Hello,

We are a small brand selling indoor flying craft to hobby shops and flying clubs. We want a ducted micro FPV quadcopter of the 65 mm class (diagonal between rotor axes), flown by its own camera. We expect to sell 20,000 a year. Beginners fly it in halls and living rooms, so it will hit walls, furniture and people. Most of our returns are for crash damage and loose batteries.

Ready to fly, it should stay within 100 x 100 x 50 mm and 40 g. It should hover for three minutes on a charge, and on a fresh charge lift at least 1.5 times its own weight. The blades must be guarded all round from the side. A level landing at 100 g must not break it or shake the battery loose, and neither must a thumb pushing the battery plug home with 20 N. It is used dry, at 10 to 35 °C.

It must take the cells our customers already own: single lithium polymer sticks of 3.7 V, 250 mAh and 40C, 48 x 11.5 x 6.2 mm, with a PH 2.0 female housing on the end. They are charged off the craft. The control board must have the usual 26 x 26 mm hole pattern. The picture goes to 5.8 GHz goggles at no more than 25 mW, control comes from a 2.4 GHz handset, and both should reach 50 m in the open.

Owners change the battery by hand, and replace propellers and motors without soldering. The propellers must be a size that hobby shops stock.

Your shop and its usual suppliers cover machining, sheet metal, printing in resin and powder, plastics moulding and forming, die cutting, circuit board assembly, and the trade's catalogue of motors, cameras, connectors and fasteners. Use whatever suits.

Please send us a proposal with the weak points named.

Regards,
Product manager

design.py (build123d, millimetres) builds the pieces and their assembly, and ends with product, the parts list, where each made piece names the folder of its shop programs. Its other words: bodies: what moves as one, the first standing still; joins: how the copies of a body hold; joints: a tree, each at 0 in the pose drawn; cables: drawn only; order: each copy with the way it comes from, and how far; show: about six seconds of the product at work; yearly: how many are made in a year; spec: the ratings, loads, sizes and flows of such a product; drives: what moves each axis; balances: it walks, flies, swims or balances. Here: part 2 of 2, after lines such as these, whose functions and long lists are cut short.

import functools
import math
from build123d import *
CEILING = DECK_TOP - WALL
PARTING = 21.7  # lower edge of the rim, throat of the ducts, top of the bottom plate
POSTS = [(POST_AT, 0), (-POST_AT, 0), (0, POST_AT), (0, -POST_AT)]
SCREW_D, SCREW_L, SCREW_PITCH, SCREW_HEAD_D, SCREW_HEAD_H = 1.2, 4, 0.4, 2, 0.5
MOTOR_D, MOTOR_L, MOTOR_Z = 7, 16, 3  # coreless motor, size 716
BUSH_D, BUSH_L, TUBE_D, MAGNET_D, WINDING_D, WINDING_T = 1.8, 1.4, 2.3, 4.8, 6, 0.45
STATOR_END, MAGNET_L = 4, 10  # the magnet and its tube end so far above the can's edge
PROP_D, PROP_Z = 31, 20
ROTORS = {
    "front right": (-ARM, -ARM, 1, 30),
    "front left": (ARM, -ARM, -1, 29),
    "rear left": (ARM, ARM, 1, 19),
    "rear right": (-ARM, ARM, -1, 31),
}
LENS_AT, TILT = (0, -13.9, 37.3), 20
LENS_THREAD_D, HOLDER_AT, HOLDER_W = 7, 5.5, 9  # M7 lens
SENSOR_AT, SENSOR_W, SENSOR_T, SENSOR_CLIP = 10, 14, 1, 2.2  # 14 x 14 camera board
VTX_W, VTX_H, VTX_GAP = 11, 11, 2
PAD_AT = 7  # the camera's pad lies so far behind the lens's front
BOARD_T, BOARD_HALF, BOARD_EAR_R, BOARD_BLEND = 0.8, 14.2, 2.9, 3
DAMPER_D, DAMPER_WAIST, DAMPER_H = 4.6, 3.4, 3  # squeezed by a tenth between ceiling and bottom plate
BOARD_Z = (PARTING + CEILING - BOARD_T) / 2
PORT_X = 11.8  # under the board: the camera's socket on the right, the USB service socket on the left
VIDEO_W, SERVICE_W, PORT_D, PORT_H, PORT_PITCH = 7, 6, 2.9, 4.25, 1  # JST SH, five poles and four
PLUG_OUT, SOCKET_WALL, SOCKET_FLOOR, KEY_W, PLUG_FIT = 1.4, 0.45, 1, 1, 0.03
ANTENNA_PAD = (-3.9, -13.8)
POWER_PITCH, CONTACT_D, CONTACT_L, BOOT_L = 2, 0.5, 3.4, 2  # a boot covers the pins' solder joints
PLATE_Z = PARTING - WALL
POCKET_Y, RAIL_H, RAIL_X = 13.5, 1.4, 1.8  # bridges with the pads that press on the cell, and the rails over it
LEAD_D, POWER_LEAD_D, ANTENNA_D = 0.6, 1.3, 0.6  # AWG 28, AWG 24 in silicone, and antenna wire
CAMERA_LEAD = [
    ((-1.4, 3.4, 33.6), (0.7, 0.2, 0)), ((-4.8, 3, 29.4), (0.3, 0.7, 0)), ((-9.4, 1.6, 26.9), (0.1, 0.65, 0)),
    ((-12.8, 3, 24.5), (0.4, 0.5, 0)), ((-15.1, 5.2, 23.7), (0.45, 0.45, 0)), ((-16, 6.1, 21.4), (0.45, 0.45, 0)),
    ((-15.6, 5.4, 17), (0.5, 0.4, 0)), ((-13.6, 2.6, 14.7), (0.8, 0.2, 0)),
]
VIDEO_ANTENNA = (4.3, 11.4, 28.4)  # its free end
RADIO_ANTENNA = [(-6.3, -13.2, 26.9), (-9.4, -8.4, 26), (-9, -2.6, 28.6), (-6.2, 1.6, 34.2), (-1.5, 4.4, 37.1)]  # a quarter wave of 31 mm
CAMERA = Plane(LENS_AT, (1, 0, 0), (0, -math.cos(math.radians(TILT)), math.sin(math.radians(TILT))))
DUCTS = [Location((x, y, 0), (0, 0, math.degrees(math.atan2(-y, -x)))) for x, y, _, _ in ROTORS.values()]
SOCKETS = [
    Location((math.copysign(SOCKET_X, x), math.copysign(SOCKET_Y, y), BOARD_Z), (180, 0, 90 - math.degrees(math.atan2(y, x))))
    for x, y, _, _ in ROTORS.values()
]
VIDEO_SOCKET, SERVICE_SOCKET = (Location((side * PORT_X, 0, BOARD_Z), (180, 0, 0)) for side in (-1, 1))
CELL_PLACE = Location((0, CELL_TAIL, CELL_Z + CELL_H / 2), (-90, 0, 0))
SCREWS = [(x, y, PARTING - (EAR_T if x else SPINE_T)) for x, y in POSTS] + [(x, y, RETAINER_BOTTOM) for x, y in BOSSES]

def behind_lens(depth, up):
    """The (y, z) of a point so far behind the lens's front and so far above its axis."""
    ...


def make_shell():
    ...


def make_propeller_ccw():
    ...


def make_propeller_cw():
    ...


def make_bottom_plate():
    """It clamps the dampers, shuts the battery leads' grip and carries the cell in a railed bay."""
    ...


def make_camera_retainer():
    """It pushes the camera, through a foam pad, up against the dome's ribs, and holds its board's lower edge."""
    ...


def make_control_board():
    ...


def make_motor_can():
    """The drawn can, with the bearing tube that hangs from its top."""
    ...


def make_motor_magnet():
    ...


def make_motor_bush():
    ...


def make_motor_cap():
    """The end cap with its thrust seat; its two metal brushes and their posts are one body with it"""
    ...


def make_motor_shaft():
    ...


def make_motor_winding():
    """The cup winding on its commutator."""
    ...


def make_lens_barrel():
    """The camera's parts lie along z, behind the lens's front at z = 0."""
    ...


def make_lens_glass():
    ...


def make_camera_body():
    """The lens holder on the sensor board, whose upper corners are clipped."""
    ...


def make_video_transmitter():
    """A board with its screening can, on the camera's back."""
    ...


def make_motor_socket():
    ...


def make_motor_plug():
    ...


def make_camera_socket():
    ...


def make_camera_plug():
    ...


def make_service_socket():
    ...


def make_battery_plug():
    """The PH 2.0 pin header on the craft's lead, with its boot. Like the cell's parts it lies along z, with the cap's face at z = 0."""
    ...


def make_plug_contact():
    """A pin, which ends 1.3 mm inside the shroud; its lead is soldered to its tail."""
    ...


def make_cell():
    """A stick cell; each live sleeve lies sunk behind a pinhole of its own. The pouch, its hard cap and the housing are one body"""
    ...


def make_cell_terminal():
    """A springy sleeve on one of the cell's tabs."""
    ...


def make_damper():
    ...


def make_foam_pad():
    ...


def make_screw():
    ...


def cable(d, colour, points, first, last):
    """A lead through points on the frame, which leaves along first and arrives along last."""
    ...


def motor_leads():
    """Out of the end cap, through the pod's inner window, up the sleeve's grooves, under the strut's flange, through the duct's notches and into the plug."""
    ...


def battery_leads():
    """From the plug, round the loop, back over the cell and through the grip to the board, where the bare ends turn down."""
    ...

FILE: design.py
def camera_leads():
    """Supply, ground, video out, video back and the transmitter's control, which are plugged once the plate is on, and both antennas."""
    back, rearward = SENSOR_AT + SENSOR_T + VTX_GAP + BOARD_T, -CAMERA.z_dir
    leads = []
    for k, colour in enumerate(("green", "white", "yellow", "black", "red"), -2):
        run = [Vector(middle) + Vector(step) * k for middle, step in CAMERA_LEAD]
        ends = (k * PORT_PITCH, *behind_lens(back, 4)), (k * PORT_PITCH - PORT_X, 0, BOARD_Z - PORT_H - PLUG_OUT)
        leads.append(cable(LEAD_D, colour, [ends[0], *run, ends[1]], rearward, (0, 0, 1)))
    leads.append(cable(ANTENNA_D, "black", [(VIDEO_ANTENNA[0], *behind_lens(back, 0)), VIDEO_ANTENNA], rearward, rearward))
    leads.append(cable(ANTENNA_D, "white", [(*ANTENNA_PAD, BOARD_Z + BOARD_T), *RADIO_ANTENNA], (0, 0, 1), (2, 2, 1)))
    return leads


if __name__ == "__main__":
    shell, plate, retainer, board = make_shell(), make_bottom_plate(), make_camera_retainer(), make_control_board()
    ccw, cw = make_propeller_ccw(), make_propeller_cw()
    can, magnet, bush, cap = make_motor_can(), make_motor_magnet(), make_motor_bush(), make_motor_cap()
    shaft, winding, terminal = make_motor_shaft(), make_motor_winding(), make_cell_terminal()
    motor_socket, motor_plug, damper, screw = make_motor_socket(), make_motor_plug(), make_damper(), make_screw()
    pad, contact = make_foam_pad(), make_plug_contact()
    motors = [duct * Pos(0, 0, MOTOR_Z) for duct in DUCTS]
    assembly = Compound(children=[
        Location() * shell,  # Shell-1
        Location() * plate,  # Bottom plate-1
        Location() * retainer,  # Camera retainer-1
        Pos(0, 0, BOARD_Z) * board,  # Control board-1
        *[Location((x, y, PROP_Z), (0, 0, angle)) * ccw for x, y, sense, angle in ROTORS.values() if sense > 0],  # Propeller CCW
        *[Location((x, y, PROP_Z), (0, 0, angle)) * cw for x, y, sense, angle in ROTORS.values() if sense < 0],  # Propeller CW
        *[place * can for place in motors],  # Motor can
        *[place * magnet for place in motors],  # Motor magnet
        *[place * Pos(0, 0, z) * bush for place in motors for z in (STATOR_END, MOTOR_L - BUSH_L)],  # Motor bush
        *[place * cap for place in motors],  # Motor end cap
        *[place * shaft for place in motors],  # Motor shaft
        *[place * winding for place in motors],  # Motor winding
        *[place * motor_socket for place in SOCKETS],  # Motor socket
        *[place * motor_plug for place in SOCKETS],  # Motor plug
        Location(CAMERA) * make_lens_barrel(),  # Lens barrel-1
        Location(CAMERA) * make_lens_glass(),  # Lens glass-1
        Location(CAMERA) * make_camera_body(),  # Camera body-1
        Location(CAMERA) * make_video_transmitter(),  # Video transmitter-1
        VIDEO_SOCKET * make_camera_socket(),  # Camera socket-1
        VIDEO_SOCKET * make_camera_plug(),  # Camera plug-1
        SERVICE_SOCKET * make_service_socket(),  # Service socket-1
        CELL_PLACE * make_cell(),  # Cell-1
        *[CELL_PLACE * Pos(side * POWER_PITCH / 2, 0, 0) * terminal for side in (1, -1)],  # Cell terminal
        CELL_PLACE * make_battery_plug(),  # Battery plug-1
        *[CELL_PLACE * Pos(side * POWER_PITCH / 2, 0, 0) * contact for side in (1, -1)],  # Plug contact
        *[Pos(x, y, (PARTING + CEILING - DAMPER_H) / 2) * damper for x, y in POSTS],  # Damper
        *[Pos(0, side * POCKET_Y, PLATE_Z) * pad for side in (1, -1)],  # Foam pad
        Location((0, *behind_lens(PAD_AT, -HOLDER_W / 2)), (-TILT, 0, 0)) * pad,  # Foam pad-3
        *[Location(place, (180, 0, 0)) * screw for place in SCREWS],  # Screw
    ])

MOTOR = "coreless brushed DC motor 716, 3.7 V 1.7 A, 0.6 ohm, 17000 rpm a volt"
PROPELLER = "Gemfan 1220 propeller, 31 mm, four blades, for a 0.8 mm shaft"
FPV_CAMERA = "FPV camera 14 x 14 with 1.8 mm lens and 5.8 GHz 25 mW SmartAudio transmitter, 3 to 5.5 V 0.3 A"
STICK_CELL = "lithium polymer stick cell 3.7 V 250 mAh 40C, 48 x 11.5 x 6.2, with PH 2.0 female housing"
POWER_PLUG = "PH 2.0 battery plug, shrouded solid pins, 2 poles, 4.5 A, 9 A in bursts"
FOUR = range(1, 5)
PROPELLERS = ["Propeller CCW-1", "Propeller CW-1", "Propeller CCW-2", "Propeller CW-2"]
STATORS = [[f"Motor can-{n}", f"Motor magnet-{n}", f"Motor bush-{2 * n - 1}", f"Motor bush-{2 * n}", f"Motor end cap-{n}"] for n in FOUR]
ARMATURES = [[f"Motor shaft-{n}", f"Motor winding-{n}"] for n in FOUR]
UP, DOWN = [0, 0, 1], [0, 0, -1]
# A thumb pushing the battery plug home, and the cell in a landing of 100 g
LOADS = [{"on": "Cell-1", "newtons": 20, "way": [0, -1, 0]}, {"on": "Cell-1", "newtons": 6.5, "way": DOWN}]


def flight(seconds, *turns):
    return {"move": {name: 360 * count for name, count in zip(ROTORS, turns)}, "seconds": seconds, "steady": True}


product = {
    "name": "Ducted micro FPV quadcopter",
    "yearly": 20000,
    "pieces": {
        "Shell": {"folder": "shell", "material": "PP", "finish": "#1c1f24 plastic"},
        "Bottom plate": {"folder": "bottom_plate", "material": "PP", "finish": "#1c1f24 plastic"},
        "Camera retainer": {"folder": "camera_retainer", "material": "PP", "finish": "#1c1f24 plastic"},
        "Control board": {"folder": "control_board", "material": "FR4", "finish": "black plastic"},
        "Propeller CCW": {"bought": f"{PROPELLER}, anticlockwise", "material": "PC", "finish": "#fbb924 translucent plastic", "grams": 0.3},
        "Propeller CW": {"bought": f"{PROPELLER}, clockwise", "material": "PC", "finish": "#fbb924 translucent plastic", "grams": 0.3},
        "Motor can": {"bought": MOTOR, "material": "steel DC01", "finish": "chrome", "grams": 1.15},
        "Motor magnet": {"bought": MOTOR, "material": "neodymium magnet", "finish": "blackened steel", "grams": 1},
        "Motor bush": {"bought": MOTOR, "material": "sintered bronze", "finish": "brass", "grams": 0.02},
        "Motor end cap": {"bought": MOTOR, "material": "PA6-GF30", "finish": "black plastic", "grams": 0.12},
        "Motor shaft": {"bought": MOTOR, "material": "stainless steel 420", "finish": "chrome", "grams": 0.08},
        "Motor winding": {"bought": MOTOR, "material": "copper", "finish": "copper", "grams": 0.5},
        "Motor socket": {"bought": "Molex PicoBlade 53047-0210 socket, 2 poles", "material": "PA6", "finish": "white plastic", "grams": 0.06},
        "Motor plug": {"bought": "Molex PicoBlade 51021-0200 plug, 2 poles", "material": "PA6", "finish": "white plastic", "grams": 0.05},
        "Lens barrel": {"bought": FPV_CAMERA, "material": "PC", "finish": "black plastic", "grams": 0.7},
        "Lens glass": {"bought": FPV_CAMERA, "material": "glass", "finish": "#202050 clear", "grams": 0.2},
        "Camera body": {"bought": FPV_CAMERA, "material": "PC", "finish": "black plastic", "grams": 1.2},
        "Video transmitter": {"bought": FPV_CAMERA, "material": "FR4", "finish": "#1d5a34 plastic", "grams": 0.9},
        "Camera socket": {"bought": "JST SH BM05B socket, 5 poles", "material": "PA6", "finish": "white plastic", "grams": 0.09},
        "Camera plug": {"bought": "JST SH SHR-05V plug, 5 poles", "material": "PA6", "finish": "white plastic", "grams": 0.06},
        "Service socket": {"bought": "JST SH BM04B socket, 4 poles", "material": "PA6", "finish": "white plastic", "grams": 0.08},
        "Cell": {"bought": STICK_CELL, "finish": "#202226 plastic", "grams": 6.6},
        "Cell terminal": {"bought": STICK_CELL, "material": "brass C260", "finish": "brass", "grams": 0.04},
        "Battery plug": {"bought": POWER_PLUG, "material": "PA6", "finish": "white plastic", "grams": 0.15},
        "Plug contact": {"bought": POWER_PLUG, "material": "brass C260", "finish": "brass", "grams": 0.01},
        "Damper": {"bought": "silicone grommet for flight controllers, 2.4 x 4.6 x 3", "material": "silicone", "finish": "#3060c0 plastic", "grams": 0.03},
        "Foam pad": {"bought": "EVA foam pad 9 x 3 x 2.5, self-adhesive", "material": "foam", "finish": "black rubber", "grams": 0.01},
        "Screw": {
            "bought": "pan head tapping screw M1.2 x 4", "material": "cold-heading steel C10C", "finish": "blackened steel", "grams": 0.04,
            "threads": [{"male": True, "d": SCREW_D, "pitch": -SCREW_PITCH, "from": [0, 0, 0], "to": [0, 0, -SCREW_L]}],
        },
    },
    "bodies": {
        "frame": ["Shell-1"],
        **{f"{name} rotor": [propeller_copy, *armature] for name, propeller_copy, armature in zip(ROTORS, PROPELLERS, ARMATURES)},
    },
    "joins": [
        *[[f"Motor can-{n}", "Shell-1", "press"] for n in FOUR],
        *[[PROPELLERS[n - 1], f"Motor shaft-{n}", "press"] for n in FOUR],
        *[[f"Motor socket-{n}", "Control board-1", "solder"] for n in FOUR],
        *[[f"Motor plug-{n}", f"Motor socket-{n}", "press"] for n in FOUR],
        ["Camera socket-1", "Control board-1", "solder"],
        ["Service socket-1", "Control board-1", "solder"],
        ["Camera plug-1", "Camera socket-1", "press"],
        *[[f"Foam pad-{n}", "Bottom plate-1", "press"] for n in (1, 2)],
        ["Foam pad-3", "Camera body-1", "glue"],
        ["Cell-1", "Bottom plate-1", "snap"],
        *[[f"Cell terminal-{n}", "Cell-1", "solder"] for n in (1, 2)],
        ["Battery plug-1", "Cell-1", "press"],
        ["Video transmitter-1", "Camera body-1", "solder"],
    ],
    "joints": [
        {"name": name, "type": "hinge", "on": "frame", "moves": f"{name} rotor", "at": [x, y, MOTOR_Z + MOTOR_L], "axis": [0, 0, sense]}
        for name, (x, y, sense, _) in ROTORS.items()
    ],
    # Direct drive at 0.56 mN m an ampere; the winding has 0.6 ohm, and 0.15 A goes in friction. Rated: 1.4 A and 48,000 rpm on 3.7 V.
    # Peak: 2.1 A, the controller's limit, at which a propeller runs 40,000 rpm and lifts about 18 g. Hover: 27,000 rpm, 0.5 mN m,
    # 1.0 A at 2.2 V. Behind the 0.12 ohm of cell and lead, full throttle lifts 1.9 times the weight on a full cell, 1.5 times at 3.7 V.
    "drives": [
        {"joint": name, "by": [f"Motor can-{n}", f"Motor shaft-{n}"], "rated": 0.0007, "peak": 0.0011, "speed": 48000 * 6, "brake": False}
        for n, name in zip(FOUR, ROTORS)
    ],
    "balances": True,
    # Cell rail, 3.0 to 4.2 V: cell, battery plug, red and black AWG 24 lead, pads J1 and J7. With the motors pulsed at two thirds it
    # gives 4 A in the hover, and 7.8 A at full throttle. Pulling the plug cuts everything; the handset disarms. The cell is bare, as
    # such cells are, and is charged off the craft; the controller measures it, warns and lands, and nothing switches it off in the air.
    # Motors, on the cell rail behind the 10 A short-circuit fuse F1: transistors Q1 to Q4, sockets J2 to J5, one pair of AWG 28 leads
    # each. No brakes or encoders. A motor at rest would take 5.6 A, and four 15 A: the controller reads the shunt R7 through U7, holds
    # the sum to 9 A by its pulse width, and disarms within 0.1 s when a blocked propeller draws more than its throttle accounts for.
    # 3.6 V rail, 0.45 A, from the step-up converter U6 behind the 1.5 A fuse F2; it runs down to 0.9 V, through any sag of the cell.
    # Camera and transmitter, 0.3 A, on that rail behind the choke L1: socket J6, five leads, of which one sets the channel.
    # 3.3 V rail, 0.15 A, from that rail through the regulator U5: controller U1, gyro U2, receiver U3, screen overlay U4, amplifier U7.
    # USB, 5 V, on the service socket J9, feeds the 3.6 V rail through D7 on the bench. The button SW1 binds, or starts the boot loader.
    # Antennas: 2.4 GHz wire on the pad J8, 5.8 GHz wire on the transmitter.
    "cables": [*motor_leads(), *battery_leads(), *camera_leads()],
    "order": [
        {"put": ["Shell-1"]},
        {"group": "camera", "steps": [
            {"put": ["Lens barrel-1", "Lens glass-1", "Camera body-1", "Video transmitter-1"]},
            {"put": ["Foam pad-3"], "from": DOWN, "travel": 8},
        ]},
        {"put": ["@camera"], "path": [[0, 0, -1.3], [0, 1.6, 0], [0, 0, -28]]},
        {"put": ["Camera retainer-1"], "from": DOWN, "travel": 40},
        {"put": ["Screw-5", "Screw-6"], "from": DOWN, "travel": 46},
        {"group": "board", "steps": [
            {"put": ["Control board-1"]},
            {"put": [f"Motor socket-{n}" for n in FOUR], "from": DOWN, "travel": 5},
            {"put": ["Camera socket-1", "Service socket-1"], "from": DOWN, "travel": 5},
            {"put": [f"Damper-{n}" for n in FOUR], "from": UP, "travel": 5},
        ]},
        {"put": ["@board"], "from": DOWN, "travel": 52},
        {"put": ["Bottom plate-1"], "from": DOWN, "travel": 68},
        {"put": ["Foam pad-1", "Foam pad-2"], "from": DOWN, "travel": 74},
        {"put": [f"Screw-{n}" for n in FOUR], "from": DOWN, "travel": 78},
        *[{"put": [*stator, *armature], "from": UP, "travel": 26} for stator, armature in zip(STATORS, ARMATURES)],
        {"put": ["Camera plug-1", *[f"Motor plug-{n}" for n in FOUR]], "from": DOWN, "travel": 63},
        {"put": PROPELLERS, "from": UP, "travel": 36},
        {"put": ["Cell-1", "Cell terminal-1", "Cell terminal-2"], "from": [0, 1, 0], "travel": 70},
        {"put": ["Battery plug-1", "Plug contact-1", "Plug contact-2"], "from": [0, 1, 0], "travel": 80},
    ],
    "show": [
        flight(1, 1, 1, 1, 1),
        flight(1.5, 4, 4, 4, 4),
        flight(1.2, 6, 6, 7.5, 7.5),
        flight(1.2, 9.5, 8, 11, 9.5),
        flight(1.2, 11.5, 11.5, 14.5, 11.5),
    ],
    "spec": {"size": [85, 90, 43.6], "grams": 33, "volts": 3.7, "watts": 14, "run_hours": 0.055, "loads": LOADS},
}
